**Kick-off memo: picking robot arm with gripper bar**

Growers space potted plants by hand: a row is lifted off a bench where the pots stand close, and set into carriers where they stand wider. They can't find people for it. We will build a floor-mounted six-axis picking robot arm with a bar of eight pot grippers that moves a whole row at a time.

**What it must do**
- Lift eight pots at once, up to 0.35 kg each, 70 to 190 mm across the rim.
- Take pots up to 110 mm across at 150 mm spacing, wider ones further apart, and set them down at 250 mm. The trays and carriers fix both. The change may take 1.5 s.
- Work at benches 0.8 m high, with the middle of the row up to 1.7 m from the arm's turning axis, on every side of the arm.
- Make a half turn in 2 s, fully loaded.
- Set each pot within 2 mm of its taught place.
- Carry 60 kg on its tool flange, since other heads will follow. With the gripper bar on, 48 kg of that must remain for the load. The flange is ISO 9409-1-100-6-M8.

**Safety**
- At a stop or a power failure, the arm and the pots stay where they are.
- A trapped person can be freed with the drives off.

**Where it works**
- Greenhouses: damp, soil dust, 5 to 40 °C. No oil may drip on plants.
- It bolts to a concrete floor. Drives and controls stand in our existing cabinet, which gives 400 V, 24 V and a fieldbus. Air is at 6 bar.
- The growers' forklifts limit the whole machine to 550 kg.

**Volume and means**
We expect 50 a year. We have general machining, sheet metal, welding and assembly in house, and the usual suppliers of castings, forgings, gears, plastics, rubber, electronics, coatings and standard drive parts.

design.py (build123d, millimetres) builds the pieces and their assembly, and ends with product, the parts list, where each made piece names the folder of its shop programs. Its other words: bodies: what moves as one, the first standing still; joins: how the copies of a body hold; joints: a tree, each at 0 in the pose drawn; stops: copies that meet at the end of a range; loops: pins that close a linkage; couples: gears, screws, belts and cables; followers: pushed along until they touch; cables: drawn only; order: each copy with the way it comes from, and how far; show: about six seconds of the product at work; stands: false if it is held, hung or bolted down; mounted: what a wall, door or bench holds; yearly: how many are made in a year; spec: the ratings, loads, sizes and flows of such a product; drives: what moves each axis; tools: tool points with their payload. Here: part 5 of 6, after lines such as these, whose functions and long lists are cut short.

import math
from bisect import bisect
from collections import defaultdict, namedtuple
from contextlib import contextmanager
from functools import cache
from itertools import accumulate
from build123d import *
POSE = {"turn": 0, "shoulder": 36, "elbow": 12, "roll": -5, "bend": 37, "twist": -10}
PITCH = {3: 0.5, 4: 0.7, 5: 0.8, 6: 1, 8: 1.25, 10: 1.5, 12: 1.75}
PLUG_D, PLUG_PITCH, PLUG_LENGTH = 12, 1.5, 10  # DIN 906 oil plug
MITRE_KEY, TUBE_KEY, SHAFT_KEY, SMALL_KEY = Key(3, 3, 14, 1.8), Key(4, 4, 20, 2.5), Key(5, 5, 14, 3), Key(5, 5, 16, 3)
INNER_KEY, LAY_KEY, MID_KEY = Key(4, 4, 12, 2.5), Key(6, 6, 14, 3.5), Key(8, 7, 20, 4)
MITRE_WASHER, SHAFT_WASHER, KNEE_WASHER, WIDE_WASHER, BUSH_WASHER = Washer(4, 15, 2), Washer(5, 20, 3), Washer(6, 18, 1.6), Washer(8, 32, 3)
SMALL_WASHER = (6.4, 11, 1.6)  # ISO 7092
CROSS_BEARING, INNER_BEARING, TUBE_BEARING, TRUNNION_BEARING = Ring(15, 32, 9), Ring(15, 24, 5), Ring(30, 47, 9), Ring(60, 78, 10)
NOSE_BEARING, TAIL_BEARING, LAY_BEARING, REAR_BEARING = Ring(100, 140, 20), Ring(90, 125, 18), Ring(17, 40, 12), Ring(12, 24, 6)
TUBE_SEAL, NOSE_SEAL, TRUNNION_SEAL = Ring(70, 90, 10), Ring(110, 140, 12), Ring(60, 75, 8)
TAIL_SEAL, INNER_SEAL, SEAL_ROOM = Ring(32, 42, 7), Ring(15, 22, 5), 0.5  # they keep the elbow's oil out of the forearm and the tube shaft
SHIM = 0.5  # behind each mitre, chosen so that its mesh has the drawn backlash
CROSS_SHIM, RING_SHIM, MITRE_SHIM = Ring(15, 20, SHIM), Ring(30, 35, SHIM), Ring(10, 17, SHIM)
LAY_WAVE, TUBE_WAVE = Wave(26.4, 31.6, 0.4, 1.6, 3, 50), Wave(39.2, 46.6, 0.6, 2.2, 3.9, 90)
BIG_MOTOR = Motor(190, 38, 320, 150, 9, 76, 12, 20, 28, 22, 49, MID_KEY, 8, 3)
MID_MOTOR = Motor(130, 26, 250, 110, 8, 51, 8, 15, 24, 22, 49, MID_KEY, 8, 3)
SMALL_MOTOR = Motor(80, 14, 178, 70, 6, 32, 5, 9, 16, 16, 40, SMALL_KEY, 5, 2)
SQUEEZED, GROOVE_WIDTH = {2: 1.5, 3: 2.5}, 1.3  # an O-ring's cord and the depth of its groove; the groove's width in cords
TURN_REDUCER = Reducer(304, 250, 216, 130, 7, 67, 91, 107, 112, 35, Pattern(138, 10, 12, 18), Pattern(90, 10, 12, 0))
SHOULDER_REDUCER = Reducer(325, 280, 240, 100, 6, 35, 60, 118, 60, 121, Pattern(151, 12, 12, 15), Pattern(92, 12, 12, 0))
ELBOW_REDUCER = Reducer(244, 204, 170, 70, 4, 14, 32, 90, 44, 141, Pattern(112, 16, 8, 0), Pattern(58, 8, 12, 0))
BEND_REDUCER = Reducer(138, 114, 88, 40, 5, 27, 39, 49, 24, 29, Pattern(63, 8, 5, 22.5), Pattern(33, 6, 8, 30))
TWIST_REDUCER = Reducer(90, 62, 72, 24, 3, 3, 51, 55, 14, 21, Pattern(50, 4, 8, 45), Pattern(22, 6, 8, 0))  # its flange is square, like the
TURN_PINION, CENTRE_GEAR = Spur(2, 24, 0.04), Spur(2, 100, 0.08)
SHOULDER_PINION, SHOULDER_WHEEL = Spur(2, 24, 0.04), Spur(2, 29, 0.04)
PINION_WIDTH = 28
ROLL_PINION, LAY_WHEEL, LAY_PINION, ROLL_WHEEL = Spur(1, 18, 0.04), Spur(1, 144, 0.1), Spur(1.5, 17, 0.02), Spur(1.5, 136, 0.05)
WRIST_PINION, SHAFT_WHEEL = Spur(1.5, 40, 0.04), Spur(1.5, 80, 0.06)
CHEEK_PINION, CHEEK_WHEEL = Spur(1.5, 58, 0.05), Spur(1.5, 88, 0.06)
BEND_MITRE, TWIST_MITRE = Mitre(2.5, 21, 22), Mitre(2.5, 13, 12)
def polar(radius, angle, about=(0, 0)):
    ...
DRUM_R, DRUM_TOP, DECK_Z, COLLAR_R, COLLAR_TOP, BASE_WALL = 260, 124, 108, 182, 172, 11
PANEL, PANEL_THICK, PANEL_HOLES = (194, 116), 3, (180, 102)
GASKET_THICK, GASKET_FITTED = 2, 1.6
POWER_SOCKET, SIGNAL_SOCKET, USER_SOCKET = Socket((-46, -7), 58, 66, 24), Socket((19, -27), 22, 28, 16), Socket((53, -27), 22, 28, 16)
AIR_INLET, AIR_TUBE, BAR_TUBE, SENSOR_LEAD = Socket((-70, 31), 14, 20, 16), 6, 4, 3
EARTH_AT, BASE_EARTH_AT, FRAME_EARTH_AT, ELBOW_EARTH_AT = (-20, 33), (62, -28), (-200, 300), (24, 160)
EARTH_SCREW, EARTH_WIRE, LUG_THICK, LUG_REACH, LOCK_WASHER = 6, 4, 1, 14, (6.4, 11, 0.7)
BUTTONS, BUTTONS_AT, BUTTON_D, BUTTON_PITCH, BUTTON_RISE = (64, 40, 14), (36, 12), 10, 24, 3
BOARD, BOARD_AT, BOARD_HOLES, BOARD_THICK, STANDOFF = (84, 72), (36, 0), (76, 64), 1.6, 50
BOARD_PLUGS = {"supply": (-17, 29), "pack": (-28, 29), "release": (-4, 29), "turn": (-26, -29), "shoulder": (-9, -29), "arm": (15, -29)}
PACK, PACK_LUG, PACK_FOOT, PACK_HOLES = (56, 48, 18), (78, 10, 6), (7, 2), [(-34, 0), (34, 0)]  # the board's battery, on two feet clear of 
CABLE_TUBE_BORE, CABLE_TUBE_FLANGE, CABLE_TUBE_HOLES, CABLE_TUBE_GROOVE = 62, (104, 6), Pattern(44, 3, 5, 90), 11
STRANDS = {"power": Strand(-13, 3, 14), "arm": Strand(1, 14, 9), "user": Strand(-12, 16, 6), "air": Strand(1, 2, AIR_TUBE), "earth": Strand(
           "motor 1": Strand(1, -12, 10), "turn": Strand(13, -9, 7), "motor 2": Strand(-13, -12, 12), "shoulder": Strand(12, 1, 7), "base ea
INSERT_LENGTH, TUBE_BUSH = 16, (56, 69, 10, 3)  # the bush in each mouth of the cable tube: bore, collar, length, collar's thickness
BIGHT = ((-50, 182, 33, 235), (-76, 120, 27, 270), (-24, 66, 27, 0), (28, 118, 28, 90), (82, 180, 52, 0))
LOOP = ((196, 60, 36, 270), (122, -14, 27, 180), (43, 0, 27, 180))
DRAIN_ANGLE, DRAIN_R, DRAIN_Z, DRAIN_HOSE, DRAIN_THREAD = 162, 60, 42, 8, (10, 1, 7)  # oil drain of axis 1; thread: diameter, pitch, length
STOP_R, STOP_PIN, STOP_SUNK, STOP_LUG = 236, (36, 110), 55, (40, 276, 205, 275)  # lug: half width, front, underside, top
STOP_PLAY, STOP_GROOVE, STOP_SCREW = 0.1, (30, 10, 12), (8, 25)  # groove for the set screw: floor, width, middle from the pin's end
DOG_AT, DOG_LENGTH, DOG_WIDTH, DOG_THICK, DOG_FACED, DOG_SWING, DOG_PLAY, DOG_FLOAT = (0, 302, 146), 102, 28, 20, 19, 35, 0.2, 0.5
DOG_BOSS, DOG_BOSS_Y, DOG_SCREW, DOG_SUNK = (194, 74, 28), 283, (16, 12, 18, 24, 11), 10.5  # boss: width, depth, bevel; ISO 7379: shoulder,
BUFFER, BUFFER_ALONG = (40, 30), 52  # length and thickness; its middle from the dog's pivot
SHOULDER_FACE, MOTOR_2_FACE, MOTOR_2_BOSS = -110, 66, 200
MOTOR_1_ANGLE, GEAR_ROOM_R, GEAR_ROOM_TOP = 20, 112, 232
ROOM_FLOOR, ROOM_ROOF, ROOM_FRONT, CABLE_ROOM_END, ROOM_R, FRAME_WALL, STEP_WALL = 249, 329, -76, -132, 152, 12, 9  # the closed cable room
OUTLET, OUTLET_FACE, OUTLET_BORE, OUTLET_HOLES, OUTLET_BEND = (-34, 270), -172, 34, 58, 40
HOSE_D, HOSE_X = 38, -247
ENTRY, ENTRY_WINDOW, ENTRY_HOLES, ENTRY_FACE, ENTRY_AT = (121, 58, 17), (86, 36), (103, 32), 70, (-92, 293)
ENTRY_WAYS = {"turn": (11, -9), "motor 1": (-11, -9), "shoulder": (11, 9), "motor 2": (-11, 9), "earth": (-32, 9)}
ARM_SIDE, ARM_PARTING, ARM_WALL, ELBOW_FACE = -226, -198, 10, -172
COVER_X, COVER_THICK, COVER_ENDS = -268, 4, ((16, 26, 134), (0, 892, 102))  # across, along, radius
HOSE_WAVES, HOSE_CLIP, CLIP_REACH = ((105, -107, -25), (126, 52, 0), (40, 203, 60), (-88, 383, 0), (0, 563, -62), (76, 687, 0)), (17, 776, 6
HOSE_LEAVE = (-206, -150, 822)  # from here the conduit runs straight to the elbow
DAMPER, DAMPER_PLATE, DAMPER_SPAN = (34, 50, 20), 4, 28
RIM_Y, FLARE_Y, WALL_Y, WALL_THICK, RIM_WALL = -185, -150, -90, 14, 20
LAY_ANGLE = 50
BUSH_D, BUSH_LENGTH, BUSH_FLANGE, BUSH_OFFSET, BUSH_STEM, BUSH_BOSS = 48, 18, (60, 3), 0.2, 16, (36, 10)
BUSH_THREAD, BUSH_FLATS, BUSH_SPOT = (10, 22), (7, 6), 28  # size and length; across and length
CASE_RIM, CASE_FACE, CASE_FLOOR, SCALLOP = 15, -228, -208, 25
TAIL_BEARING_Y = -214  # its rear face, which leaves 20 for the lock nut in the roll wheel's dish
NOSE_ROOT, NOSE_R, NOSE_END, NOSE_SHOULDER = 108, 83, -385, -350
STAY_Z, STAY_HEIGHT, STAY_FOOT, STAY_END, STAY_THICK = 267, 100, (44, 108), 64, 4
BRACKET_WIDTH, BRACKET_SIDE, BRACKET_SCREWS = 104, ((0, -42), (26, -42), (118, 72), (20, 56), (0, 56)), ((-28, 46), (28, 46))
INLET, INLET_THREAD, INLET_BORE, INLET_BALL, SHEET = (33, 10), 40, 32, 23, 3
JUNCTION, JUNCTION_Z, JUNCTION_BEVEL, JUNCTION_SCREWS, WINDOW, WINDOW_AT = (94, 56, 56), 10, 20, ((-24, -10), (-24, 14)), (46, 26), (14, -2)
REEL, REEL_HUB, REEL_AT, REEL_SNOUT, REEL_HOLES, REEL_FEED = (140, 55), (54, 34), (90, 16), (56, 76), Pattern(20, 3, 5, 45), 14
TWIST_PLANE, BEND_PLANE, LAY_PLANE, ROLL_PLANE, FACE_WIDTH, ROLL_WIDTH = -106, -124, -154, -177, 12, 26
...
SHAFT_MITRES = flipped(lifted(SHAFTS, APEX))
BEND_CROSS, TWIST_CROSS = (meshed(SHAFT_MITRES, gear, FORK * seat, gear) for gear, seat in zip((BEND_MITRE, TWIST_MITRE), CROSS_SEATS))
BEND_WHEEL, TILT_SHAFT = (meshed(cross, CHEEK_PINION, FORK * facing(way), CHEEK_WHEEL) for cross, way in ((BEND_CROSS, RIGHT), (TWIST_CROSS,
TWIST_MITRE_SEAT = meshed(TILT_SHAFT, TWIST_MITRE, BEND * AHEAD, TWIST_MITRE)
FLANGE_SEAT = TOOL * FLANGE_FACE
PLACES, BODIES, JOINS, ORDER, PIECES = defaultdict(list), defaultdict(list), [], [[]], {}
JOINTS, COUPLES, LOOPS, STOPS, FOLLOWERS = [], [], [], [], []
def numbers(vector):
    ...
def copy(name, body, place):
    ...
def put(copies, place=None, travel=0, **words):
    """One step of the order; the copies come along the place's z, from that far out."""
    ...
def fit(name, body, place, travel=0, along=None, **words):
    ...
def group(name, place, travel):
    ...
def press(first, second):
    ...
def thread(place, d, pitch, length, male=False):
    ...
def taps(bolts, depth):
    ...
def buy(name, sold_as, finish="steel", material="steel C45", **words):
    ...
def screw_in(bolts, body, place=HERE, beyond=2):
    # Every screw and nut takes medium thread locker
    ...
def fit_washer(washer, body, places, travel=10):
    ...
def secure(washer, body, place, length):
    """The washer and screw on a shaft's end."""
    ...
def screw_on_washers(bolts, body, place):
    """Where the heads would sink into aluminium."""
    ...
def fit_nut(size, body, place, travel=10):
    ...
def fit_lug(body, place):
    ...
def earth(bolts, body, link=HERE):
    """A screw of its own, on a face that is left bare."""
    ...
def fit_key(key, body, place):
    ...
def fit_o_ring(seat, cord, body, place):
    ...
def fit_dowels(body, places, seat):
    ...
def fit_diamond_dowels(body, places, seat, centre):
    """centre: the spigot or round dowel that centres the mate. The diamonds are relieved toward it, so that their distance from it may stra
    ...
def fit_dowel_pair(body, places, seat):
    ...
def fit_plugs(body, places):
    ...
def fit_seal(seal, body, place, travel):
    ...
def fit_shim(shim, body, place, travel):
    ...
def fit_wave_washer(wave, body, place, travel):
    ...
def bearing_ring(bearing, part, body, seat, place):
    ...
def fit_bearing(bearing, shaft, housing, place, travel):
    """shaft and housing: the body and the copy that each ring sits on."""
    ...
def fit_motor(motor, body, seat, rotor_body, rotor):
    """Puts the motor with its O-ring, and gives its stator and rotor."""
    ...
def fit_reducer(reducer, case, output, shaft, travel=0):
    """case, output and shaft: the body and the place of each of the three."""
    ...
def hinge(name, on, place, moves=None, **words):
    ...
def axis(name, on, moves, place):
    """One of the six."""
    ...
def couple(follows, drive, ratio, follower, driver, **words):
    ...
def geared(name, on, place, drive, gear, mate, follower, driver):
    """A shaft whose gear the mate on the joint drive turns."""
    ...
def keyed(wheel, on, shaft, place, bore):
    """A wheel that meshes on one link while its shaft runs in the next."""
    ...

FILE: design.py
# ================================================================ Base, axes 1 and 2
def build_base():
    fit("Base", "base", HERE)
    earth(BASE_EARTH, "base")
    fit("Panel gasket", "base", GASKET_SEAT, 10)
    with group("panel", PANEL_SEAT, 90):
        fit("Connector panel", "base", PANEL_SEAT)
        power, signal = "400 V, 4 poles of 60 A, 6 of 35 A and 18 of 10 A, potted back", "12 poles, 24 V 4 A"
        for name, socket, rating in (("Power socket", POWER_SOCKET, power), ("Signal socket", SIGNAL_SOCKET, signal), ("Signal socket", USER_SOCKET, signal)):
            place = PANEL_SEAT * Pos(*socket.at)
            fit(buy(name, f"keyed panel connector M{socket.hole}, {rating}", "nickel", "zinc", threads=[thread(Pos(0, 0, PANEL_THICK), socket.hole, 1.5, socket.inside + PANEL_THICK, True)]), "base", place, 40)
            fit(buy(f"{name} nut", f"ring nut M{socket.hole} x 1.5", "nickel", "brass C360", threads=[thread(Pos(0, 0, SOCKET_NUT), socket.hole, 1.5, SOCKET_NUT)]), "base", lifted(place, -SOCKET_NUT), -30)
        _, hole, _, inside = AIR_INLET
        sold_as = f"bulkhead push-in fitting M{hole} x 1, {AIR_TUBE} mm tube, 10 bar"
        fit(buy("Air inlet", sold_as, "nickel", "brass C360", threads=[thread(Pos(0, 0, PANEL_THICK), hole, 1, inside + PANEL_THICK, True)]), "base", AIR_SEAT, 30)
        fit(buy("Air inlet nut", f"ring nut M{hole} x 1", "nickel", "brass C360", threads=[thread(Pos(0, 0, SOCKET_NUT), hole, 1, SOCKET_NUT)]), "base", lifted(AIR_SEAT, -SOCKET_NUT), -30)
        screw_in(PANEL_EARTH, "base", PANEL_SEAT)
        fit_lug("base", PANEL_LUG)
        fit_nut(EARTH_SCREW, "base", lifted(PANEL_LUG, BASE_EARTH.grip))
        fit(buy("Brake buttons", "block of six brake release push buttons, 24 V 2 A", "black plastic", "PA6", threads=taps(BUTTON_BOLTS, 7)), "base", PANEL_SEAT, -30)
        fit("Button guard", "base", lifted(PANEL_SEAT, PANEL_THICK), 15)
        screw_in(BUTTON_BOLTS, "base", PANEL_SEAT)
        buy("Standoff", "hexagon standoff M3 x 50, female-female, 5.5 across flats, brass", "brass", "brass", grams=10, threads=[thread(at, 3, PITCH[3], 8) for at in (flipped(HERE), Pos(0, 0, STANDOFF))])
        put([copy("Standoff", "base", PANEL_SEAT * at) for at in STANDOFFS], PANEL_SEAT, -30)
        screw_in(STANDOFF_BOLTS, "base", PANEL_SEAT)
        with group("board", BOARD_SEAT, 30):
            fit("Measurement board", "base", BOARD_SEAT)
            sold_as = "lithium battery pack 10.8 V 2.2 Ah, three ER14505M with protection, lead and plug"
            fit(buy("Battery pack", sold_as, "black plastic", "ABS", grams=75, threads=taps(PACK_BOLTS, PACK_LUG[2])), "base", BOARD_SEAT, -10)
            screw_in(PACK_BOLTS, "base", BOARD_SEAT)
        screw_in(BOARD_BOLTS, "base", PANEL_SEAT)
    screw_in(PANEL_BOLTS, "base", GASKET_SEAT)
    buy("Stop buffer", f"buffer block {BUFFER[0]} x {BUFFER[1]} x {DOG_THICK}, polyurethane 92 Shore A, 130 J", "white rubber", "TPU")
    for seat in BUFFER_SEATS:
        JOINS.append([fit("Stop buffer", "base", seat, 30), "Base-1", "glue"])
    fit("Stop dog", "stop dog", lifted(DOG_SEAT, DOG_PLAY), 30)
    shoulder, size, length, *_ = DOG_SCREW
    sold_as = f"shoulder screw {shoulder} x {DOG_SHANK:g}, M{size}, ISO 7379, 12.9"
    fit(buy("Dog screw", sold_as, "blackened steel", "alloy steel 42CrMo4", threads=[thread(HERE, size, PITCH[size], length, True)]), "base", DOG_BOLTS.places[0], 55)
    hinge("stop dog", "base", lifted(DOG_SEAT, DOG_THICK / 2), range=[-DOG_SWING, DOG_SWING])
    STOPS.extend({"joint": "stop dog", "at": side * DOG_SWING, "between": ["Stop dog-1", buffer]} for side, buffer in ((-1, "Stop buffer-1"), (1, "Stop buffer-2")))
    FOLLOWERS.append({"joint": "stop dog", "between": ["Stop dog-1", "Stop pin-1"], "pushed": True})


BOARD_SEAT, AIR_SEAT = PANEL_SEAT * facing(DOWN, *BOARD_AT, -STANDOFF), PANEL_SEAT * Pos(*AIR_INLET.at)
INSERT_SEAT = lifted(HANGER_SEAT * HANGER_RING, -INSERT_LENGTH / 2)
PANEL_LUG = PANEL_SEAT * facing(DOWN, *EARTH_AT) * Rot(0, 0, 30)


def fit_pinion(name, motor, body, rotor):
    fit(name, body, lifted(rotor, motor.collar), 40)
    secure(WIDE_WASHER, body, lifted(rotor, motor.collar + PINION_WIDTH), 20)

def build_turret():
    axis("turn", "base", "frame", HERE)
    with group("turret", HERE, 120):
        fit("Turning frame", "frame", HERE)
        fit("Stop pin", "frame", lifted(STOP_SEAT, -STOP_SUNK), STOP_SUNK + 5)
        size, length = STOP_SCREW
        fit(buy("Set screw", f"set screw ISO 4026 M{size} x {length}, 45H", "blackened steel", "alloy steel 42CrMo4", threads=[thread(HERE, size, PITCH[size], length, True)]), "frame", STOP_SCREW_SEAT, length + 5)
        press(fit_seal(TUBE_SEAL, "frame", facing(DOWN, z=GEAR_ROOM_TOP + TUBE_SEAL.width + 0.5), 90), "Turning frame-1")
        with group("turn drive", HERE, -70):
            fit_reducer(TURN_REDUCER, ("frame", TURN_CASE), ("base", TURN_OUTPUT), ("centre gear", TURN_INPUT))
            fit("Centre gear", "centre gear", CENTRE_GEAR_SEAT, 20)
            screw_in(CENTRE_GEAR_BOLTS, "centre gear", CENTRE_GEAR_SEAT)
        screw_in(CASE_BOLTS[TURN_REDUCER], "frame", TURN_CASE)
    # The reducers' output faces, the gear case's rim and the wrist's flat joints take liquid flange sealant, which isn't drawn
    screw_in(OUTPUT_BOLTS[TURN_REDUCER], "base", TURN_OUTPUT)
    with group("cable tube", CABLE_TUBE_SEAT, -260):
        fit("Cable tube", "base", CABLE_TUBE_SEAT)
        fit_o_ring(TUBE_SEAL.bore, 2, "base", lifted(CABLE_TUBE_SEAT, CABLE_TUBE_GROOVE))
        buy("Tube bush", f"push-in cable bush for a {CABLE_TUBE_BORE} hole, {TUBE_BUSH[0]} clear", "black plastic", "PA6")
        for mouth in (lifted(CABLE_TUBE_SEAT, CABLE_TUBE_LENGTH), flipped(lifted(CABLE_TUBE_SEAT, -CABLE_TUBE_FLANGE[1]))):
            press(fit("Tube bush", "base", mouth, 15), "Cable tube-1")
    screw_in(CABLE_TUBE_BOLTS, "base", CABLE_TUBE_SEAT)
    sold_as = f"split gland insert {CABLE_TUBE_BORE} for {len(STRANDS)} cables, strain relief"
    with group("hanger", HANGER_SEAT, 110):
        hanger = fit(buy("Cable hanger", f"pipe hanger {CABLE_TUBE_BORE}, one screw, steel", "zinc steel"), "base", HANGER_SEAT)
        press(fit(buy("Cable insert", sold_as, "black rubber", "rubber NBR"), "base", INSERT_SEAT, 20), hanger)
    screw_in(HANGER_BOLTS, "base", HANGER_SEAT)
    sold_as = f"push-in elbow M{DRAIN_THREAD[0]} x {DRAIN_THREAD[1]}, {DRAIN_HOSE} mm tube, swivelling, for oil"
    fit(buy("Drain elbow", sold_as, "nickel", "brass C360", threads=[thread(HERE, *DRAIN_THREAD, True)]), "base", DRAIN_SEAT, 20)
    sold_as = f"oil drain fitting M{PLUG_D} x {PLUG_PITCH} with screw cap, for {DRAIN_HOSE} mm tube"
    fit(buy("Drain fitting", sold_as, "nickel", "brass C360", threads=[thread(HERE, PLUG_D, PLUG_PITCH, BASE_WALL + 1, True)]), "base", DRAIN_OUTLET, 30)
    fit("Bottom gasket", "base", BOTTOM_SEAT, 20)
    fit("Bottom plate", "base", lifted(BOTTOM_SEAT, GASKET_FITTED), 20)
    screw_in(BOTTOM_BOLTS, "base", BOTTOM_SEAT)
    fit(buy("Cable entry", f"split cable entry frame size 16 with its gasket and {len(ENTRY_WAYS)} grommets, strain relief, IP65", "black plastic", "PA6", grams=110), "frame", ENTRY_SEAT, 20)
    screw_in(ENTRY_BOLTS, "frame", ENTRY_SEAT)
    earth(FRAME_EARTH, "frame")
    with group("motor 1", MOTOR_1_SEAT, -120):
        DRIVEN["turn"] = fit_motor(MID_MOTOR, "frame", MOTOR_1_SEAT, "motor 1", ROTOR_1)
        fit_pinion("Turn pinion", MID_MOTOR, "motor 1", ROTOR_1)
    screw_in(MOTOR_BOLTS[MID_MOTOR], "frame", MOTOR_1_SEAT)
    hinge("centre gear", "frame", CENTRE_GEAR_SEAT)
    couple("centre gear", "turn", TURN_REDUCER.ratio, "Turn reducer input-1", "Turn reducer case-1", unit=True)
    geared("motor 1", "frame", ROTOR_1, "centre gear", TURN_PINION, CENTRE_GEAR, "Turn pinion-1", "Centre gear-1")
    fit(buy("Conduit elbow", "flanged conduit elbow 90 degrees with its gasket, size 38, IP65", "black plastic", "PA6"), "frame", OUTLET_SEAT, 30)
    screw_in(OUTLET_BOLTS, "frame", OUTLET_SEAT)
    fit_plugs("frame", [place for place, _ in FRAME_PLUGS])


def build_shoulder():
    axis("shoulder", "frame", "lower arm", ARM * facing(RIGHT, SHOULDER_FACE + 30))
    with group("shoulder reducer", SHOULDER_CASE, 250):
        fit_reducer(SHOULDER_REDUCER, ("frame", SHOULDER_CASE), ("lower arm", ARM * SHOULDER_OUTPUT), ("shoulder wheel", SHOULDER_CASE))
        fit("Shoulder wheel", "shoulder wheel", SHOULDER_WHEEL_SEAT, 40)
        secure(WIDE_WASHER, "shoulder wheel", lifted(SHOULDER_WHEEL_SEAT, WHEELS["Shoulder wheel"].length()), 20)
    screw_in(CASE_BOLTS[SHOULDER_REDUCER], "frame", SHOULDER_CASE)
    with group("motor 2", MOTOR_2_SEAT, -200):
        DRIVEN["shoulder"] = fit_motor(BIG_MOTOR, "frame", MOTOR_2_SEAT, "motor 2", ROTOR_2)
        fit_pinion("Shoulder pinion", BIG_MOTOR, "motor 2", ROTOR_2)
    screw_in(MOTOR_BOLTS[BIG_MOTOR], "frame", MOTOR_2_SEAT)
    hinge("shoulder wheel", "frame", SHOULDER_WHEEL_SEAT)
    couple("shoulder wheel", "shoulder", -SHOULDER_REDUCER.ratio, "Shoulder reducer input-1", "Shoulder reducer output-1", unit=True)
    geared("motor 2", "frame", ROTOR_2, "shoulder wheel", SHOULDER_PINION, SHOULDER_WHEEL, "Shoulder pinion-1", "Shoulder wheel-1")
    with group("lower arm", ARM * SHOULDER_OUTPUT, 220):
        fit("Lower arm", "lower arm", ARM)
        buy("Damper", f"stop buffer {DAMPER[1]} x {DAMPER[0]} x {DAMPER[2]}, polyurethane on a steel plate, 30 kN", "black rubber", "TPU", grams=80)
        for seat in DAMPER_SEATS:
            fit("Damper", "lower arm", ARM * seat, 20)
            screw_in(DAMPER_BOLTS, "lower arm", ARM * seat)
    screw_on_washers(OUTPUT_BOLTS[SHOULDER_REDUCER], "lower arm", ARM * SHOULDER_OUTPUT)


# ================================================================ Upper arm, axes 3 and 4 and the shafts to the wrist
def build_forearm():
    forearm, case, shaft = ("forearm", "Forearm-1"), ("elbow", "Gear case-1"), ("layshaft", "Layshaft-1")
    axis("roll", "elbow", "forearm", ROLL * facing(REAR, y=NOSE_SHOULDER))
    fit("Gear case", "elbow", ELBOW)
    # The roller bearing comes apart: each ring is pressed into place on the bench, and they meet when the layshaft goes in
    front = lifted(LAY, LAY_FRONT)
    with group("eccentric bush", ELBOW * BUSH_SEAT, -BUSH_END - 5):
        bush = ("elbow", fit("Eccentric bush", "elbow", ELBOW * BUSH_SEAT))
        put([bearing_ring(LAY_BEARING, "outer", *bush, front)], front, -20)
        fit_o_ring(BUSH_STEM, 2, "elbow", lifted(ELBOW * BUSH_SEAT, BUSH_SEAL_AT))
    fit_washer(BUSH_WASHER, "elbow", [ELBOW * BUSH_BOSS_FACE], 25)
    fit_nut(BUSH_THREAD[0], "elbow", lifted(ELBOW * BUSH_BOSS_FACE, BUSH_WASHER.thick), 25)
    with group("forearm", SHAFTS, 240):
        fit("Forearm", "forearm", ROLL)
        for seat in EYE_SEATS:
            fit(buy("Line eye", f"flared guide eye {EYE[0]} for a sliding hose, two screws", "white plastic", "acetal (POM)"), "forearm", ROLL * seat, 15)
            screw_in(EYE_BOLTS, "forearm", ROLL * seat)
        press(fit("Seal sleeve", "forearm", lifted(SHAFTS, NOSE_BEARING.width - NOSE_SHOULDER), -230), forearm[1])
        press(fit_seal(NOSE_SEAL, "elbow", flipped(lifted(SHAFTS, -NOSE_END)), 240), case[1])
        fit_bearing(NOSE_BEARING, forearm, case, lifted(SHAFTS, -NOSE_SHOULDER), -230)
    fit_bearing(TAIL_BEARING, forearm, case, lifted(SHAFTS, -TAIL_BEARING_Y), -80)
    buy("Lock nut", f"slotted bearing lock nut M{NUT_D} x {NUT_PITCH}, {NUT_OUTSIDE} x {NUT_LENGTH}, with locking insert", "blackened steel", threads=[thread(Pos(0, 0, NUT_LENGTH), NUT_D, NUT_PITCH, NUT_LENGTH)])
    fit("Lock nut", "forearm", lifted(SHAFTS, -TAIL_BEARING_Y - NUT_LENGTH), -40)
    fit_diamond_dowels("forearm", [ROLL * TAIL_END * at for at in ROLL_PINS], forearm[1], ROLL * TAIL_END)
    # The roll wheel's teeth lie between the lay wheel and the inner ring, so it is slid into mesh from the side, and both are lowered together
    with group("roll gears", LAY, -70):
        fit("Layshaft", "layshaft", LAY)
        fit_key(LAY_KEY, "layshaft", LAY * key_place(LAY_KEY, LAY_BORE, LAY_KEY_AT))
        press(fit("Lay wheel", "layshaft", lifted(LAY, LAY_WHEEL_END - WHEELS["Lay wheel"].length()), -80), shaft[1])
        put([bearing_ring(LAY_BEARING, "inner", *shaft, front)], front, 20)
        fit_bearing(CROSS_BEARING, shaft, ("elbow", "Elbow housing-1"), LAY, -20)
        fit("Roll wheel", "forearm", lifted(SHAFTS, -ROLL_PLANE), -80, ELBOW * Rot(0, -LAY_ANGLE, 0) * SIDE)
    screw_in(ROLL_BOLTS, "forearm", ROLL * TAIL_END)
    geared("layshaft", "elbow", lifted(LAY, LAY_FRONT / 2), "roll", LAY_PINION, ROLL_WHEEL, shaft[1], "Roll wheel-1")


def build_shafts():
    forearm, tube, inner = ("forearm", "Forearm-1"), ("tube shaft", "Tube shaft-1"), ("inner shaft", "Inner shaft-1")
    tail = ROLL * TAIL_END
    press(fit_seal(TAIL_SEAL, "forearm", flipped(lifted(tail, TAIL_SEAL_SEAT)), 50), forearm[1])
    fit_wave_washer(TUBE_WAVE, "forearm", lifted(tail, TUBE_BEARING.width), -40)
    fit_bearing(TUBE_BEARING, tube, forearm, tail, -40)
    with group("shafts", SHAFTS, 700):
        fit("Tube shaft", "tube shaft", SHAFTS)
        fit_bearing(INNER_BEARING, inner, tube, lifted(SHAFTS, APEX - MITRE_BACK - INNER_BEARING.width), 20)
        fit("Inner shaft", "inner shaft", SHAFTS, -760)
        press(fit_seal(INNER_SEAL, "tube shaft", flipped(lifted(SHAFTS, INNER_SEAL_SEAT)), 35), tube[1])
        fit_bearing(REAR_BEARING, inner, tube, lifted(SHAFTS, -TUBE_REAR), -30)
    fit_bearing(TUBE_BEARING, tube, forearm, lifted(SHAFTS, NOSE_FACE - TUBE_BEARING.width), 90)
    fit_shim(RING_SHIM, "tube shaft", lifted(SHAFTS, NOSE_FACE), 70)
    for middle in TUBE_KEYS:
        fit_key(TUBE_KEY, "tube shaft", SHAFTS * key_place(TUBE_KEY, TUBE_BEARING.bore, middle))
    press(fit("Ring mitre", "tube shaft", SHAFT_MITRES, -80), tube[1])
    fit("Tube wheel", "tube wheel", lifted(SHAFTS, -BEND_PLANE), -90)
    buy("Circlip", "shaft circlip DIN 471 30 x 1.5, groove 28.6 x 1.6", "blackened spring steel", "spring steel", grams=3, flexible=True)
    fit("Circlip", "tube shaft", lifted(SHAFTS, -BEND_PLANE - CIRCLIP_THICK - 0.05), -30)
    fit_shim(MITRE_SHIM, "inner shaft", lifted(SHAFTS, APEX - MITRE_BACK), 20)
    for key, d, middle in INNER_KEYS:
        fit_key(key, "inner shaft", SHAFTS * key_place(key, d, middle))
    press(fit("Bored mitre", "inner shaft", SHAFT_MITRES, -30), inner[1])
    secure(MITRE_WASHER, "inner shaft", flipped(lifted(SHAFT_MITRES, TWIST_MITRE.front)), 10)
    fit("Shaft wheel", "shaft wheel", lifted(SHAFTS, -TWIST_PLANE), -30)
    secure(MITRE_WASHER, "inner shaft", flipped(lifted(SHAFTS, -TWIST_PLANE)), 10)


def build_elbow():
    fit_dowel_pair("elbow", [flipped(ELBOW * at) for at in RIM_PINS], "Gear case-1")
    with group("housing", SHAFTS, -110):
        fit("Elbow housing", "elbow", ELBOW)
        fit_wave_washer(LAY_WAVE, "elbow", lifted(ELBOW * LAY_SEAT, -CROSS_BEARING.width), 15)
    screw_in(RIM_BOLTS, "elbow", ELBOW)
    pinion = WHEELS["Wrist pinion"].length()
    for name, joint, seat, rotor in (("motor 4", "roll", MOTOR_4_SEAT, ROTOR_4), ("motor 5", "bend", MOTOR_5_SEAT, ROTOR_5), ("motor 6", "twist", MOTOR_6_SEAT, ROTOR_6)):
        with group(name, rotor, -100):
            DRIVEN[joint] = fit_motor(SMALL_MOTOR, "elbow", ELBOW * seat, name, rotor)
            collar = lifted(rotor, SMALL_MOTOR.collar)
            if joint == "roll":
                fit("Roll pinion", name, collar, 40)
                screw_in(Bolts([lifted(collar, ROLL_PINION_RIM[1])], SMALL_MOTOR.tap, 0, 55), name)
            else:
                fit("Wrist pinion", name, flipped(lifted(collar, pinion)) if joint == "bend" else collar, 40, collar)
                secure(SHAFT_WASHER, name, lifted(collar, pinion), 20)
        screw_in(MOTOR_BOLTS[SMALL_MOTOR], "elbow", ELBOW * seat)
    geared("motor 4", "elbow", ROTOR_4, "layshaft", ROLL_PINION, LAY_WHEEL, "Roll pinion-1", "Lay wheel-1")
    with group("elbow reducer", ELBOW * ELBOW_CASE, 190):
        fit_reducer(ELBOW_REDUCER, ("elbow", ELBOW * ELBOW_CASE), ("lower arm", ARM * ELBOW_OUTPUT), ("motor 3", ELBOW * ELBOW_CASE))
    screw_in(CASE_BOLTS[ELBOW_REDUCER], "elbow", ELBOW * ELBOW_CASE)
    with group("motor 3", ELBOW * MOTOR_3_SEAT, -250):
        DRIVEN["elbow"] = fit_motor(MID_MOTOR, "elbow", ELBOW * MOTOR_3_SEAT, "motor 3", ELBOW * MOTOR_3_SEAT * Rot(0, 0, 180))
    screw_in(MOTOR_BOLTS[MID_MOTOR], "elbow", ELBOW * MOTOR_3_SEAT)
    hinge("motor 3", "elbow", flipped(ELBOW * MOTOR_3_SEAT))
    couple("motor 3", "elbow", ELBOW_REDUCER.ratio, "Elbow reducer input-1", "Elbow reducer case-1", unit=True)
    fit_plugs("elbow", [ELBOW * place for place, _ in HOUSING_PLUGS])


def build_elbow_covers():
    earth(ELBOW_EARTH, "elbow", ELBOW)
    for seat in STAY_SEATS:
        fit("Hood stay", "elbow", ELBOW * seat * facing(REAR, STAY_FOOT[1], WALL_Y), 200)
        screw_in(STAY_BOLTS, "elbow", ELBOW * seat)
    fit("Motor hood", "elbow", ELBOW, -260, SHAFTS)
    screw_in(HOOD_BOLTS, "elbow", ELBOW)
    with group("junction", ELBOW * facing(DOWN), 130):
        fit("Hose bracket", "elbow", ELBOW * facing(RIGHT, -BRACKET_WIDTH / 2, CASE_FACE))
        threads = taps(JUNCTION_BOLTS, 11) + [thread(lifted(INLET_SEAT, -SHEET), INLET_THREAD, 1.5, 12)]
        sold_as = "branch box with cover and nine cable glands, push-in terminals 400 V 35 A, screened terminals for the resolvers behind a partition, air union, IP65"
        fit(buy("Junction box", sold_as, "white plastic", "PA6", grams=320, threads=threads), "elbow", ELBOW, 130, SHAFTS)
        screw_in(JUNCTION_BOLTS, "elbow", ELBOW)
        # The trunks are drawn through frame, elbow and conduit with bare ends; the ball goes over them afterwards
        sold_as = f"ball swivel gland M{INLET_THREAD} x 1.5 for conduit {HOSE_D}, {INLET_BORE} clear"
        fit(buy("Conduit ball", sold_as, "black paint", "zinc", threads=[thread(HERE, INLET_THREAD, 1.5, 12, True)]), "elbow", ELBOW * INLET_SEAT, 20)
    screw_in(BRACKET_BOLTS, "elbow", ELBOW)
    sold_as = f"spring reel with rotary union and slip ring, for a {TOOL_LINE} mm line of air, 24 V 2 A and bus; pays out 1.3 m at 25 N"
    fit(buy("Line reel", sold_as, "white plastic", "PA6", grams=1400, threads=taps(REEL_BOLTS, 11)), "elbow", ELBOW * REEL_SEAT, 20)
    screw_in(REEL_BOLTS, "elbow", ELBOW * REEL_SEAT)


def build_upper_arm():
    axis("elbow", "lower arm", "elbow", ELBOW * facing(RIGHT, ELBOW_FACE + 20))
    with group("upper arm", ELBOW * ELBOW_CASE, -120):
        build_forearm()
        build_shafts()
        build_elbow()
        build_elbow_covers()
    screw_on_washers(OUTPUT_BOLTS[ELBOW_REDUCER], "lower arm", ARM * ELBOW_OUTPUT)
    fit(buy("Hose clip", "sliding pipe clip for 38 mm conduit, swivelling, one hole, steel", "zinc steel"), "lower arm", ARM * CLIP_BOLTS.places[0], 20)
    screw_in(CLIP_BOLTS, "lower arm", ARM)
    put([copy("Cover spacer", "lower arm", ARM * at) for at in COVER_BOLTS.places], ARM * ELBOW_OUTPUT, 50)
    fit("Harness cover", "lower arm", ARM * facing(RIGHT, COVER_X - COVER_THICK), -30)
    fit_washer(WIDE_WASHER, "lower arm", [ARM * lifted(head, -WIDE_WASHER.thick) for head in COVER_BOLTS.heads()])
    screw_in(COVER_BOLTS, "lower arm", ARM)


# ================================================================ Wrist, axes 5 and 6
def fit_cross_shaft(name, body, place, housing):
    """A mitre shaft with its two bearings and their sleeve, in a cartridge or the trunnion."""
    shaft = (body, f"{name}-{len(PLACES[name]) + 1}")
    fit_bearing(CROSS_BEARING, shaft, housing, lifted(place, CROSS_INNER), -20)
    with group(f"{body} and shim", place, -90):
        fit(name, body, place)
        fit_shim(CROSS_SHIM, body, lifted(place, CROSS_INNER - SHIM), 70)
    fit("Bearing sleeve", body, lifted(place, CROSS_INNER + CROSS_BEARING.width), 70)
    fit_bearing(CROSS_BEARING, shaft, housing, lifted(place, CROSS_OUTER - CROSS_BEARING.width), 40)
    fit_key(SHAFT_KEY, body, place * key_place(SHAFT_KEY, CROSS_BEARING.bore, CROSS_KEY_AT))


def fit_cheek_gear(name, body, shaft, place):
    fit(name, body, lifted(place, CROSS_OUTER), 30)
    secure(SHAFT_WASHER, shaft, lifted(place, CROSS_END), 12)

def build_wrist():
    fit_dowels("forearm", [FORK * FORK_END * WRIST_PIN], "Forearm-1")
    with group("fork", SHAFTS, 90):
        fork = ("forearm", fit("Wrist fork", "forearm", FORK))
        press(fit_seal(TRUNNION_SEAL, "forearm", FORK * facing(LEFT, 1 + TRUNNION_SEAL.width - TRUNNION_SEAT), 70), fork[1])
        for name, body, seat, place in (("Bend cross shaft", "bend cross shaft", CROSS_SEATS[0], BEND_CROSS), ("Twist cross shaft", "twist cross shaft", CROSS_SEATS[1], TWIST_CROSS)):
            with group(body, place, 110):
                fit_cross_shaft(name, body, place, ("forearm", fit("Bearing cartridge", "forearm", FORK * seat)))
            screw_in(CARTRIDGE_BOLTS, "forearm", FORK * seat)
    screw_in(WRIST_BOLTS, "forearm", FORK * FORK_END)
    with group("tilting body", BEND * AHEAD, 160):
        fit("Tilting body", "tilt", BEND)
        fit_plugs("tilt", [BEND * TILT_PLUG])
        with group("twist drive", BEND * AHEAD, 70):
            fit_reducer(TWIST_REDUCER, ("tilt", BEND * TWIST_UNIT), ("tool", FLANGE_SEAT), ("twist input", lifted(TWIST_MITRE_SEAT, TWIST_FACE)))
            fit_shim(MITRE_SHIM, "twist input", lifted(TWIST_MITRE_SEAT, MITRE_BACK - SHIM), -20)
            fit_key(MITRE_KEY, "twist input", TWIST_MITRE_SEAT * key_place(MITRE_KEY, MITRE_BORE, MITRE_KEY_AT))
            press(fit("Bored mitre", "twist input", TWIST_MITRE_SEAT, -30), "Twist reducer input-1")
            secure(MITRE_WASHER, "twist input", flipped(lifted(TWIST_MITRE_SEAT, TWIST_MITRE.front)), 10)
        screw_in(CASE_BOLTS[TWIST_REDUCER], "tilt", BEND * TWIST_UNIT)
    fit_reducer(BEND_REDUCER, ("forearm", FORK * BEND_UNIT), ("tilt", BEND * BEND_UNIT), ("bend input", flipped(lifted(BEND_WHEEL, TILT_HALF))), -80)
    screw_in(CASE_BOLTS[BEND_REDUCER], "forearm", FORK * BEND_UNIT)
    screw_in(OUTPUT_BOLTS[BEND_REDUCER], "tilt", BEND * BEND_UNIT)
    for body, place in (("bend cross shaft", BEND_CROSS), ("twist cross shaft", TWIST_CROSS)):
        fit_cheek_gear("Cheek pinion", body, body, place)
    fit_cheek_gear("Cheek wheel", "bend input", "bend input", BEND_WHEEL)
    with group("trunnion", TILT_SHAFT, 110):
        trunnion = ("tilt", fit("Trunnion", "tilt", BEND * facing(LEFT)))
        fit_bearing(TRUNNION_BEARING, trunnion, fork, FORK * facing(LEFT, -TRUNNION_SEAT), -40)
        fit_cross_shaft("Twist cross shaft", "tilt shaft", TILT_SHAFT, trunnion)
    screw_in(TRUNNION_BOLTS, "tilt", BEND * facing(LEFT))
    fit_cheek_gear("Cheek wheel", "cheek wheel", "tilt shaft", TILT_SHAFT)
    buy("Sealing cord", f"round cord 2 mm, NBR 70, joined to a ring {cap_room(CAP_LAND).outer_wire().length:.0f} long", "black rubber", "rubber NBR")
    for k, seat in enumerate(CAP_SEATS):  # the wrist's gears are packed with grease
        with group(f"wrist cap {k + 1}", FORK * seat * SIDE, 40):
            fit("Wrist cap", "forearm", FORK * seat)
            fit("Sealing cord", "forearm", FORK * seat * facing(RIGHT, CHEEK_OUT + SQUEEZED[2] - 1), -5)
        screw_in(CAP_BOLTS, "forearm", FORK * seat)
    with group("flange", FLANGE_SEAT, 20):  # its dowels are pressed in on the bench, and not through the reducer's bearings
        flange = fit("Tool flange", "tool", FLANGE_SEAT)
        fit_diamond_dowels("tool", [flipped(FLANGE_SEAT * at) for at in TWIST_PINS], flange, FLANGE_SEAT)
        fit_diamond_dowels("tool", [TOOL * FLANGE_PIN], flange, TOOL)
    screw_in(OUTPUT_BOLTS[TWIST_REDUCER], "tool", FLANGE_SEAT)


def couple_wrist():
    """From each reducer back to its motor in the elbow."""
    axis("bend", "forearm", "tilt", FORK * SIDE)
    hinge("bend input", "forearm", lifted(BEND_WHEEL, TILT_HALF + 25))
    couple("bend input", "bend", -BEND_REDUCER.ratio, "Bend reducer input-1", "Bend reducer output-1", unit=True)
    geared("bend cross shaft", "forearm", lifted(BEND_CROSS, 70), "bend input", CHEEK_PINION, CHEEK_WHEEL, "Cheek pinion-1", "Cheek wheel-1")
    geared("tube shaft", "forearm", lifted(SHAFT_MITRES, RING_BACK_AT), "bend cross shaft", BEND_MITRE, BEND_MITRE, "Ring mitre-1", "Bend cross shaft-1")
    keyed("tube wheel", "elbow", "tube shaft", lifted(SHAFTS, TUBE_KEYS[0]), TUBE_BEARING.bore)
    geared("motor 5", "elbow", ROTOR_5, "tube wheel", WRIST_PINION, SHAFT_WHEEL, "Wrist pinion-1", "Tube wheel-1")
    axis("twist", "tilt", "tool", flipped(lifted(FLANGE_SEAT, -20)))
    hinge("twist input", "tilt", lifted(TWIST_MITRE_SEAT, TWIST_FACE - 25))
    couple("twist input", "twist", TWIST_REDUCER.ratio, "Twist reducer input-1", "Twist reducer output-1", unit=True)
    geared("tilt shaft", "tilt", lifted(TILT_SHAFT, 70), "twist input", TWIST_MITRE, TWIST_MITRE, "Twist cross shaft-2", "Bored mitre-2")
    keyed("cheek wheel", "forearm", "tilt shaft", lifted(TILT_SHAFT, CROSS_KEY_AT), CROSS_BEARING.bore)
    geared("twist cross shaft", "forearm", lifted(TWIST_CROSS, 70), "cheek wheel", CHEEK_PINION, CHEEK_WHEEL, "Cheek pinion-2", "Cheek wheel-2")
    geared("inner shaft", "forearm", lifted(SHAFT_MITRES, MITRE_BACK), "twist cross shaft", TWIST_MITRE, TWIST_MITRE, "Bored mitre-1", "Twist cross shaft-1")
    keyed("shaft wheel", "elbow", "inner shaft", lifted(SHAFTS, INNER_KEYS[0][2]), REAR_BEARING.bore)
    geared("motor 6", "elbow", ROTOR_6, "shaft wheel", WRIST_PINION, SHAFT_WHEEL, "Wrist pinion-2", "Shaft wheel-1")


# ================================================================ Gripper bar
STATION_X = [(k - (STATIONS - 1) / 2) * PITCH_WIDE for k in range(STATIONS)]
LINK_ANGLE = math.degrees(math.acos(PITCH_WIDE / 2 / LINK_HALF))
ZIGZAG = LINK_HALF * math.sin(math.radians(LINK_ANGLE))
PIVOTS = [TOOL * facing(DOWN, x, PIVOT_Y, PLATE_UNDER) for x in STATION_X]
LINK_LEVELS = {"upper": (LINK_PLAY, LINK_ANGLE), "lower": (2 * LINK_PLAY + PLATE_THICK, -LINK_ANGLE)}  # under the plate, and turned by
GRIP_RATING, GRIP = (2.1, 2.1, 200), 50  # the fingers stop at this angle on a pot 110 across
CYLINDER_STATIONS = {-1: (1, 0), 1: (STATIONS - 2, STATIONS - 1)}  # each cylinder stands on one carriage and pushes the outermost


def station(k):
    return f"carriage {k + 1}"


def fingers(angle):
    return {f"finger {k + 1}a": angle for k in range(STATIONS)}


def link(level, k):
    return f"{level} link {k + 1}"


def link_seat(level, k):
    under, angle = LINK_LEVELS[level]
    return lifted(PIVOTS[k], under) * Rot(0, 0, angle)


def loom_clips(side):
    """Body and place of the clips on the rear half of each link, from the middle of the bar outward; a clip's x runs outward and its z up."""
    leaving, coming = ("lower", "upper")[::side]
    stations = range(STATIONS)[::side][STATIONS // 2:]
    halves = [half for inner, outer in zip(stations, stations[1:]) for half in ((leaving, inner, 1), (coming, outer, -1))]
    return [(link(level, k), flipped(link_seat(level, k)) * Rot(0, 0, 90 - 90 * side) * Pos(way * LINK_HALF / 2, 0)) for level, k, way in halves]


def cylinder_seat(k, side):
    return TOOL * facing(FRONT, STATION_X[k], POST_Y - PLATE_THICK, CYLINDER_Z) * Rot(0, 0, 90 - 90 * side)


def build_gripper(k):
    body, place = station(k), TOOL * Pos(STATION_X[k], 0)
    fit("Carriage plate", body, lifted(place, PLATE_UNDER), -20)
    sold_as = f"angular gripper size 25, air cylinder with oval piston and geared jaws, single acting, 6 bar, {GRIP_RATING[0]} N m"
    buy("Gripper body", sold_as, "aluminium", "aluminium 6061-T6", grams=80)
    kinds = [buy(f"Gripper {part}", sold_as, grams=18, threads=taps(FINGER_BOLTS, JAW_LUG[2])) for part in ("jaw", "mate")]
    jaws = {f"finger {k + 1}{mark}": place * Rot(0, 0, turn) * Pos(JAW_PIVOT[0], 0, PLATE_UNDER + JAW_PIVOT[1]) for mark, turn in (("a", 0), ("b", 180))}
    with group(f"gripper {k + 1}", place, -20):
        parts = [copy("Gripper body", body, lifted(place, PLATE_UNDER)), *(copy(kind, name, jaw) for kind, (name, jaw) in zip(kinds, jaws.items()))]
        put(parts)
        for finger, (name, jaw) in zip(("Tongue finger", "Fork finger"), jaws.items()):
            fit(finger, name, lifted(jaw, JAW_LUG[2] / 2), 30, jaw * SIDE)
            screw_in(FINGER_BOLTS, name, jaw)
            hinge(name, body, jaw * facing(REAR), **({"range": [0, JAW_SWING]} if name.endswith("a") else {}))
    couple(*list(jaws)[::-1], 1, parts[2], parts[1])
    DRIVEN[f"finger {k + 1}a"] = parts[:2]
    screw_in(CARRIAGE_BOLTS, body, place)
    buy("Plant sensor", "diffuse light sensor M8 x 1, 24 V 20 mA, side cable", "nickel", "brass C360", grams=12, threads=[thread(Pos(0, 0, SENSOR_TOP), SENSOR_D, 1, SENSOR_LENGTH - 3, True)])
    fit("Plant sensor", body, place * Pos(*SENSOR_AT, PLATE_TOP), -20)
    fit(buy("Sensor nut", "sensor lock nut M8 x 1", "nickel", "brass C360", threads=[thread(Pos(0, 0, 4), SENSOR_D, 1, 4)]), body, place * facing(DOWN, *SENSOR_AT, PLATE_UNDER), 40)


def build_cylinder(side):
    inner, outer = CYLINDER_STATIONS[side]
    for k in (inner, outer):
        fit("Cylinder post", station(k), TOOL * Pos(STATION_X[k], POST_FOOT, PLATE_TOP) * Rot(0, 0, 90), 80)
        screw_in(POST_BOLTS, station(k), TOOL * Pos(STATION_X[k], 0))
    seat = cylinder_seat(inner, side)
    sold_as = f"twin-rod air cylinder {PISTON_D} x {STROKE}, double acting, with position transmitter, 6 bar, and spring-applied rod lock for 350 N, opened by air on either side through a shuttle valve, or by hand"
    for part, grams in (("body", 630), ("rods", 180)):
        buy(f"Cylinder {part}", sold_as, "aluminium", "aluminium 6061-T6", grams=grams)
    PIECES["Cylinder rods"]["threads"] = taps(YOKE_BOLTS, 8)
    parts = [copy("Cylinder body", station(inner), seat), copy("Cylinder rods", station(outer), seat)]
    put(parts, seat, 30)
    screw_in(CYLINDER_BOLTS, station(inner), seat)
    fit("Push arm", station(outer), cylinder_seat(outer, -side), 30)
    screw_in(YOKE_BOLTS, station(outer), seat)
    screw_in(PUSH_BOLTS, station(outer), cylinder_seat(outer, -side))
    name = "pitch" if side > 0 else "pitch left"
    driven = {"range": [0, STROKE], "after": dict.fromkeys(POSE, 0)} if side > 0 else {}
    JOINTS.append({"name": name, "type": "slide", "on": station(inner), "moves": station(outer), "at": numbers(lifted(seat, CYLINDER[2] / 2).position), "axis": numbers(-seat.x_axis.direction), **driven})
    if side > 0:
        DRIVEN[name] = parts
        STOPS.extend({"joint": name, "at": end, "between": parts[::-1]} for end in (0, STROKE))


def build_linkage():
    """Lazy tongs keep the gaps equal: two links cross under each carriage, so that their side forces cancel and the pivot takes only the carriage's own load."""
    for name, length in (("Pivot pin", PIVOT_THREAD), ("Knee pin", KNEE_THREAD)):
        sold_as = f"low-head shoulder screw {PIN_D} x {PIN_SHANK:.1f}, M{PIN_THREAD} x {length}, hardened, nickel plated"
        buy(name, sold_as, "nickel", "alloy steel 42CrMo4", threads=[thread(HERE, PIN_THREAD, PITCH[PIN_THREAD], length, True)])
    # A knee's place, the link that holds its pin, and the other link
    knees = [(PIVOTS[k] * Pos(PITCH_WIDE / 2, front * ZIGZAG), link("lower", k + (front > 0)), link("upper", k + (front < 0))) for front in (1, -1) for k in range(STATIONS - 1)]
    middle, guided, _ = knees[STATIONS // 2 - 1]
    fit("Guide nut", guided, flipped(middle), -20)
    for level in LINK_LEVELS:
        for k in range(STATIONS):
            fit("Short link" if k in (0, STATIONS - 1) else "Long link", link(level, k), link_seat(level, k) * Rot(0, 0, 180 * (k == 0)), 12)
            hinge(link(level, k), station(k), lifted(PIVOTS[k], PIN_SHANK / 2))
    for k, pivot in enumerate(PIVOTS):
        fit("Pivot pin", station(k), pivot, 22)
        fit_nut(PIN_THREAD, station(k), lifted(flipped(pivot), PLATE_THICK))
    for knee, body, other in knees:
        fit("Knee pin", body, knee, 20)
        if knee is not middle:
            fit_washer(KNEE_WASHER, body, [flipped(knee)])
            fit_nut(PIN_THREAD, body, lifted(flipped(knee), KNEE_WASHER.thick))
        LOOPS.append({"between": [other, body], "at": numbers(lifted(knee, PIN_SHANK / 2).position), "axis": numbers(way_of(knee))})
    LOOPS.append({"type": "slot", "between": ["tool", guided], "at": numbers(lifted(middle, -3).position), "axis": numbers(way_of(middle)), "along": numbers(TOOL.y_axis.direction)})
    buy("Loom clip", f"push-in cable clip {LOOM_CLIP[0]} for a {LOOM_STEM} hole", "white plastic", "PA6")
    for body, place in (*loom_clips(-1), *loom_clips(1)):
        press(fit("Loom clip", body, place, 10), next(name for name in BODIES[body] if "link" in name))


def build_bar():
    fit("Tool adapter", "tool", TOOL, -30)
    screw_in(ADAPTER_BOLTS, "tool", TOOL)
    fit_dowel_pair("tool", [TOOL * at for at in BEAM_PINS], "Tool adapter-1")
    fit(buy("Line clamp", f"line clamp for {TOOL_LINE} mm, two screws", "white plastic", "PP"), "tool", TOOL * ADAPTER_LINE_SEAT, 15)
    screw_in(LINE_BOLTS, "tool", TOOL * ADAPTER_LINE_SEAT)
    with group("bar", TOOL, -100):
        fit("Beam", "tool", TOOL)
        for way in (LEFT, RIGHT):
            press(fit(buy("Beam plug", "end plug for aluminium tube 50 x 30 x 4", "grey plastic", "HDPE"), "tool", TOOL * facing(way, way[0] * BEAM_LENGTH / 2, 0, BEAM_UNDER + BEAM_HEIGHT / 2), 20), "Beam-1")
        sold_as = f"miniature profile rail 15 with four long carriages, {BEAM_LENGTH // 2 - RAIL_START} long, each 6.4 kN, and 58 N m static in pitch and yaw"
        buy("Rail", sold_as, "blackened steel", grams=900)
        buy("Carriage", sold_as, "blackened steel", grams=92, threads=[thread(Pos(x, y, CARRIAGE_RISE), 3, PITCH[3], 5) for x, y in CARRIAGE_HOLES])
        for seat, stations in zip(RAIL_SEATS, (range(STATIONS // 2, STATIONS), range(STATIONS // 2))):
            put([copy("Rail", "tool", TOOL * seat), *(copy("Carriage", station(k), TOOL * seat * Pos(abs(STATION_X[k]), 0)) for k in stations)], TOOL, -20)
            screw_in(RAIL_BOLTS, "tool", TOOL * seat)
        for k in range(1, STATIONS - 1):
            JOINTS.append({"name": station(k), "type": "slide", "on": "tool", "moves": station(k), "at": numbers((TOOL * Pos(STATION_X[k], 0, BEAM_UNDER - 7)).position), "axis": numbers(TOOL.x_axis.direction)})
        fit("Slot guide", "tool", TOOL, -30)
        screw_in(GUIDE_BOLTS, "tool", TOOL)
        sold_as = "valve terminal, four bistable 3/2 valves behind a check valve, one 5/3 proportional valve that vents at rest, five sensor inputs, fieldbus, 24 V 0.5 A, 6 bar"
        for seat in MODULE_SEATS:
            fit(buy("Valve terminal", sold_as, "grey plastic", "PA6", grams=240), "tool", TOOL * seat, 20)
            screw_in(MODULE_BOLTS, "tool", TOOL * seat)
        for k in range(STATIONS):
            build_gripper(k)
        for side in CYLINDER_STATIONS:
            build_cylinder(side)
        build_linkage()
    buy("Small washer M6", "small washer ISO 7092 {} x {} x {}, steel".format(*SMALL_WASHER), "zinc steel")
    put([copy("Small washer M6", "tool", head) for head in BEAM_BOLTS.on(TOOL).heads()], TOOL, -50)
    screw_in(BEAM_BOLTS._replace(grip=BEAM_WALL + SMALL_WASHER[2]), "tool", TOOL, beyond=50)


DRIVEN = {}
build_base()
build_turret()
build_shoulder()
build_upper_arm()
build_wrist()
couple_wrist()
build_bar()


# ================================================================ Harness
CABLES = []


def lay(d, *stations, finish="black rubber"):
    """A cable through stations (body, link, point), which may end in the way it runs there; elsewhere it runs toward its neighbours."""
    spots = [(link * Pos(*point)).position for _, link, point, *_ in stations]
    through = []
    for k, (body, link, point, *way) in enumerate(stations):
        chords = [(b - a).normalized() for a, b in zip(spots[max(k - 1, 0):k + 2], spots[max(k - 1, 0) + 1:k + 2])]
        heading = (link * Pos(*(Vector(point) + Vector(way[0])))).position - spots[k] if way else sum(chords, Vector())
        through.append([body, numbers(spots[k]), numbers(heading.normalized())])
    CABLES.append({"d": d, "finish": finish, "through": through})


def on(body, link, *points):
    """Stations on one link; a point is (x, y, z) or (x, y, z, way)."""
    return [(body, link, point[:3], *point[3:]) for point in points]


def into(body, seat, motor, side):
    return [(body, seat * motor_mouth(motor, side), (0, 0, 0), DOWN)]


def hose_way(aside=0, inward=0, onward=False):
    """From the elbow fitting on the frame, behind the cover, to the ball on the hose bracket, or onward into the junction box; aside and inward place a cable in the conduit."""
    leave, ball = (ARM * Pos(*HOSE_LEAVE)).position, (ELBOW * INLET_SEAT).position
    straight = (ball - leave).normalized()
    waves = [ARM * Pos(HOSE_X, y, z) * Rot(lean, 0, 0) for y, z, lean in (*HOSE_WAVES, HOSE_CLIP)]
    stations = [("frame", Vector(HOSE_X, OUTLET[0], OUTLET[1] + OUTLET_BEND + ELBOW_COLLAR + 2), Vector(UP)), *(("lower arm", at.position, way_of(at)) for at in waves),
                ("lower arm", leave, straight), ("elbow", ball - straight * math.sqrt(INLET_BALL**2 - INLET_BORE**2 / 4), straight)]
    sides = [way.cross(Vector(RIGHT)).normalized() for _, _, way in stations]
    if onward:
        stations.append(("elbow", lifted(ELBOW * INLET_SEAT, -SHEET - 12).position, Vector(RIGHT)))
        sides.append(sides[-1])
    return [(body, HERE, spot + side * aside + side.cross(way) * inward, way) for (body, spot, way), side in zip(stations, sides)]


def through_base(strand):
    """Round the service bight, through the insert, which alone grips it in the base, and on along the free loop."""
    bight, loop = ([Plane(spot, x_dir=UP, z_dir=polar(1, heading)).location for *spot, heading in way] for way in (BIGHT, LOOP))
    return [("base", place, (strand.x, strand.y, 0), UP) for place in (*bight, INSERT_SEAT, lifted(INSERT_SEAT, INSERT_LENGTH), *loop)]


def up_the_tube(strand):
    """From the insert on it lies loose and twists over some 800 mm, up to the entry frame or the conduit on the frame."""
    x, y, _ = strand
    return [*through_base(strand), ("base", CABLE_TUBE_SEAT, (x, y, 10), UP), ("frame", CABLE_TUBE_SEAT, (x, y, CABLE_TUBE_LENGTH), UP)]


def onto_lug(body, place):
    return [(body, place, (LUG_REACH, 0, LUG_THICK), DOWN)]


def through_entry(name):
    return on("frame", ENTRY_SEAT, *((*ENTRY_WAYS[name], z, UP) for z in (0, ENTRY[2])))


def lay_arm_harness():
    power, board = PANEL_SEAT * Pos(*POWER_SOCKET.at, -POWER_SOCKET.inside), BOARD_SEAT * Pos(0, 0, BOARD_THICK + 9)
    user = PANEL_SEAT * Pos(*USER_SOCKET.at, -USER_SOCKET.inside)
    lay(HOSE_D, *hose_way())
    with_panel = lambda *points: on("base", PANEL_SEAT, *points)
    lay(6, *with_panel((*SIGNAL_SOCKET.at, -SIGNAL_SOCKET.inside, DOWN)), ("base", BOARD_SEAT, (*BOARD_PLUGS["supply"], 0), UP))
    lay(5, ("base", power, (20, 10, 0), DOWN), *with_panel((-9, 14, -44, (1, 1, 0)), (7, 29, -BUTTONS[2], UP)))
    lay(3, *with_panel((32, -6, -BUTTONS[2], DOWN), (32, -19, -25, FRONT), (32, -29, -38, DOWN)), ("base", BOARD_SEAT, (*BOARD_PLUGS["release"], 0), UP))
    lay(3, *on("base", BOARD_SEAT, (-25, 8, -PACK[2], DOWN), (-27, 19, -PACK[2] - 10, REAR), (*BOARD_PLUGS["pack"], -PACK[2], UP), (*BOARD_PLUGS["pack"], 0, UP)), finish="red rubber")
    lay(DRAIN_HOSE, ("base", DRAIN_SEAT * DRAIN_MOUTH, (0, 0, 0), UP), *on("base", HERE, (-125, 100, DRAIN_Z)), ("base", DRAIN_OUTLET, (0, 0, DRAIN_NIPPLE), UP), finish="clear")
    for spot, way, body, lug in (((-6, 20), with_panel((-32, 28, -38, RIGHT)), "base", PANEL_LUG),
                                 ((-18, 12), through_base(STRANDS["base earth"])[:-1], "base", BASE_EARTH.places[0]),
                                 ((12, 16), [*up_the_tube(STRANDS["earth"]), *on("frame", HERE, (12, -50, 312, FRONT)), *through_entry("earth"), *on("frame", HERE, (ENTRY_FACE + 37, -156, 301, FRONT))], "frame", FRAME_EARTH.places[0])):
        lay(EARTH_WIRE, ("base", power, (*spot, 0), DOWN), *way, *onto_lug(body, lug), finish="green rubber")
    trunks = (("power", (-7, 0), [("base", power, (6, -14, 0), DOWN)]), ("arm", (8, 0), [("base", board, (*BOARD_PLUGS["arm"], 0), UP)]),
              ("user", (2, -9), [("base", user, (0, 0, 0), DOWN), *with_panel((56, -39, -48, DOWN), (56, -39, -80, DOWN))]),
              ("air", (2, 9), [("base", AIR_SEAT, (0, 0, -AIR_INLET.inside), DOWN)]))
    for name, (aside, inward), start in trunks:
        strand, outlet = STRANDS[name], on("frame", HERE, *((x, OUTLET[0] + aside, OUTLET[1] + inward, LEFT) for x in (CABLE_ROOM_END + 6, HOSE_X + OUTLET_BEND)))
        lay(strand.d, *start, *up_the_tube(strand), *on("frame", HERE, (-62, strand.y - 14, 293 + 1.4 * inward)), *outlet, *hose_way(aside, inward, True), finish="clear" if name == "air" else "black rubber")
    for side, (first, second) in ((1, ("motor 1", "motor 2")), (-1, ("turn", "shoulder"))):
        starts = [("base", power, (x, y, 0), DOWN) if side > 0 else ("base", board, (*BOARD_PLUGS[name], 0), UP) for x, y, name in ((-12, 2, first), (-12, -14, second))]
        lay(STRANDS[first].d, starts[0], *up_the_tube(STRANDS[first]), *through_entry(first), ("frame", MOTOR_1_SEAT * motor_mouth(MID_MOTOR, side), (0, 0, 90), DOWN), *into("frame", MOTOR_1_SEAT, MID_MOTOR, side))
        lay(STRANDS[second].d, starts[1], *up_the_tube(STRANDS[second]), *through_entry(second), *on("frame", HERE, (ENTRY_FACE + 63, -66 - 8 * side, 380, UP)),
            ("frame", MOTOR_2_SEAT * motor_mouth(BIG_MOTOR, side), (0, 4, 140), DOWN), *into("frame", MOTOR_2_SEAT, BIG_MOTOR, side))

def lay_elbow_harness():
    outlet = CASE_FACE + SHEET
    for k, (motor, seat) in enumerate(((SMALL_MOTOR, MOTOR_5_SEAT), (SMALL_MOTOR, MOTOR_4_SEAT), (SMALL_MOTOR, MOTOR_6_SEAT), (MID_MOTOR, MOTOR_3_SEAT))):
        for side in (1, -1):
            x, z, rise = WINDOW_AT[0] - 15 + 10 * k, WINDOW_AT[1] + 6 * side, 26 + 18 * k + 4.5 * side
            way = on("elbow", ELBOW, (x, outlet, z, REAR), (rise, -108, 4, REAR), (rise, -75, 40, UP))
            if motor is SMALL_MOTOR:
                way += [*on("elbow", ELBOW, (20 + 9 * k, -56 - 5 * side, 126)), ("elbow", ELBOW * seat * motor_mouth(motor, side), (0, 0, 24), DOWN)]
            else:
                way += [*on("elbow", ELBOW, (rise + 20, -50, 84 + 4 * side)), ("elbow", ELBOW * seat * motor_mouth(motor, side), (0, 0, 24), DOWN)]
            lay(6 if side < 0 else 7 if motor is SMALL_MOTOR else 9, *way, *into("elbow", ELBOW * seat, motor, side))
    lay(EARTH_WIRE, *on("elbow", ELBOW, (4, outlet, WINDOW_AT[1], REAR), (15, -108, 4, REAR), (15, -75, 40, UP), (15, -70, 122, UP)), *onto_lug("elbow", ELBOW * ELBOW_EARTH.places[0]), finish="green rubber")
    # The tool line is fast only at the adapter. The reel keeps it taut, and pays out what the wrist takes: 470 round the forearm for axis 4, 260 for axis 5
    # and 460 round the flange for axis 6. It starts ahead of the nose's gap, and the eyes hold it off the flange's edge and the fork
    reel, clamp = ELBOW * REEL_SEAT, TOOL * ADAPTER_LINE_SEAT
    lay(TOOL_LINE, *on("elbow", ELBOW, (18, CASE_FACE - SHEET - JUNCTION[1], REEL_AT[1], FRONT)), ("elbow", reel, (0, 0, 0), UP), finish="white rubber")
    eyes = [spot for seat in EYE_SEATS for spot in on("forearm", ROLL * seat, (0, 0, EYE[2], REAR))]
    held = on("tool", clamp, *((0, end * LINE_CLAMP[1] / 2, LINE_CLAMP[2] / 2, REAR) for end in (-1, 1)), (0, MODULE_X - MODULE[0] / 2 + ADAPTER_CLAMP[0], LINE_CLAMP[2] / 2, REAR))
    lay(TOOL_LINE, ("elbow", reel * REEL_MOUTH, (0, 0, -12), UP), ("elbow", reel * REEL_MOUTH, (0, 0, 0), UP), *eyes, *on("forearm", FORK, (CAP_OUT + 11, -10, -56)),
        *on("tool", TOOL, (104, 66, 24), (50, 66, -16)), *held, finish="white rubber")
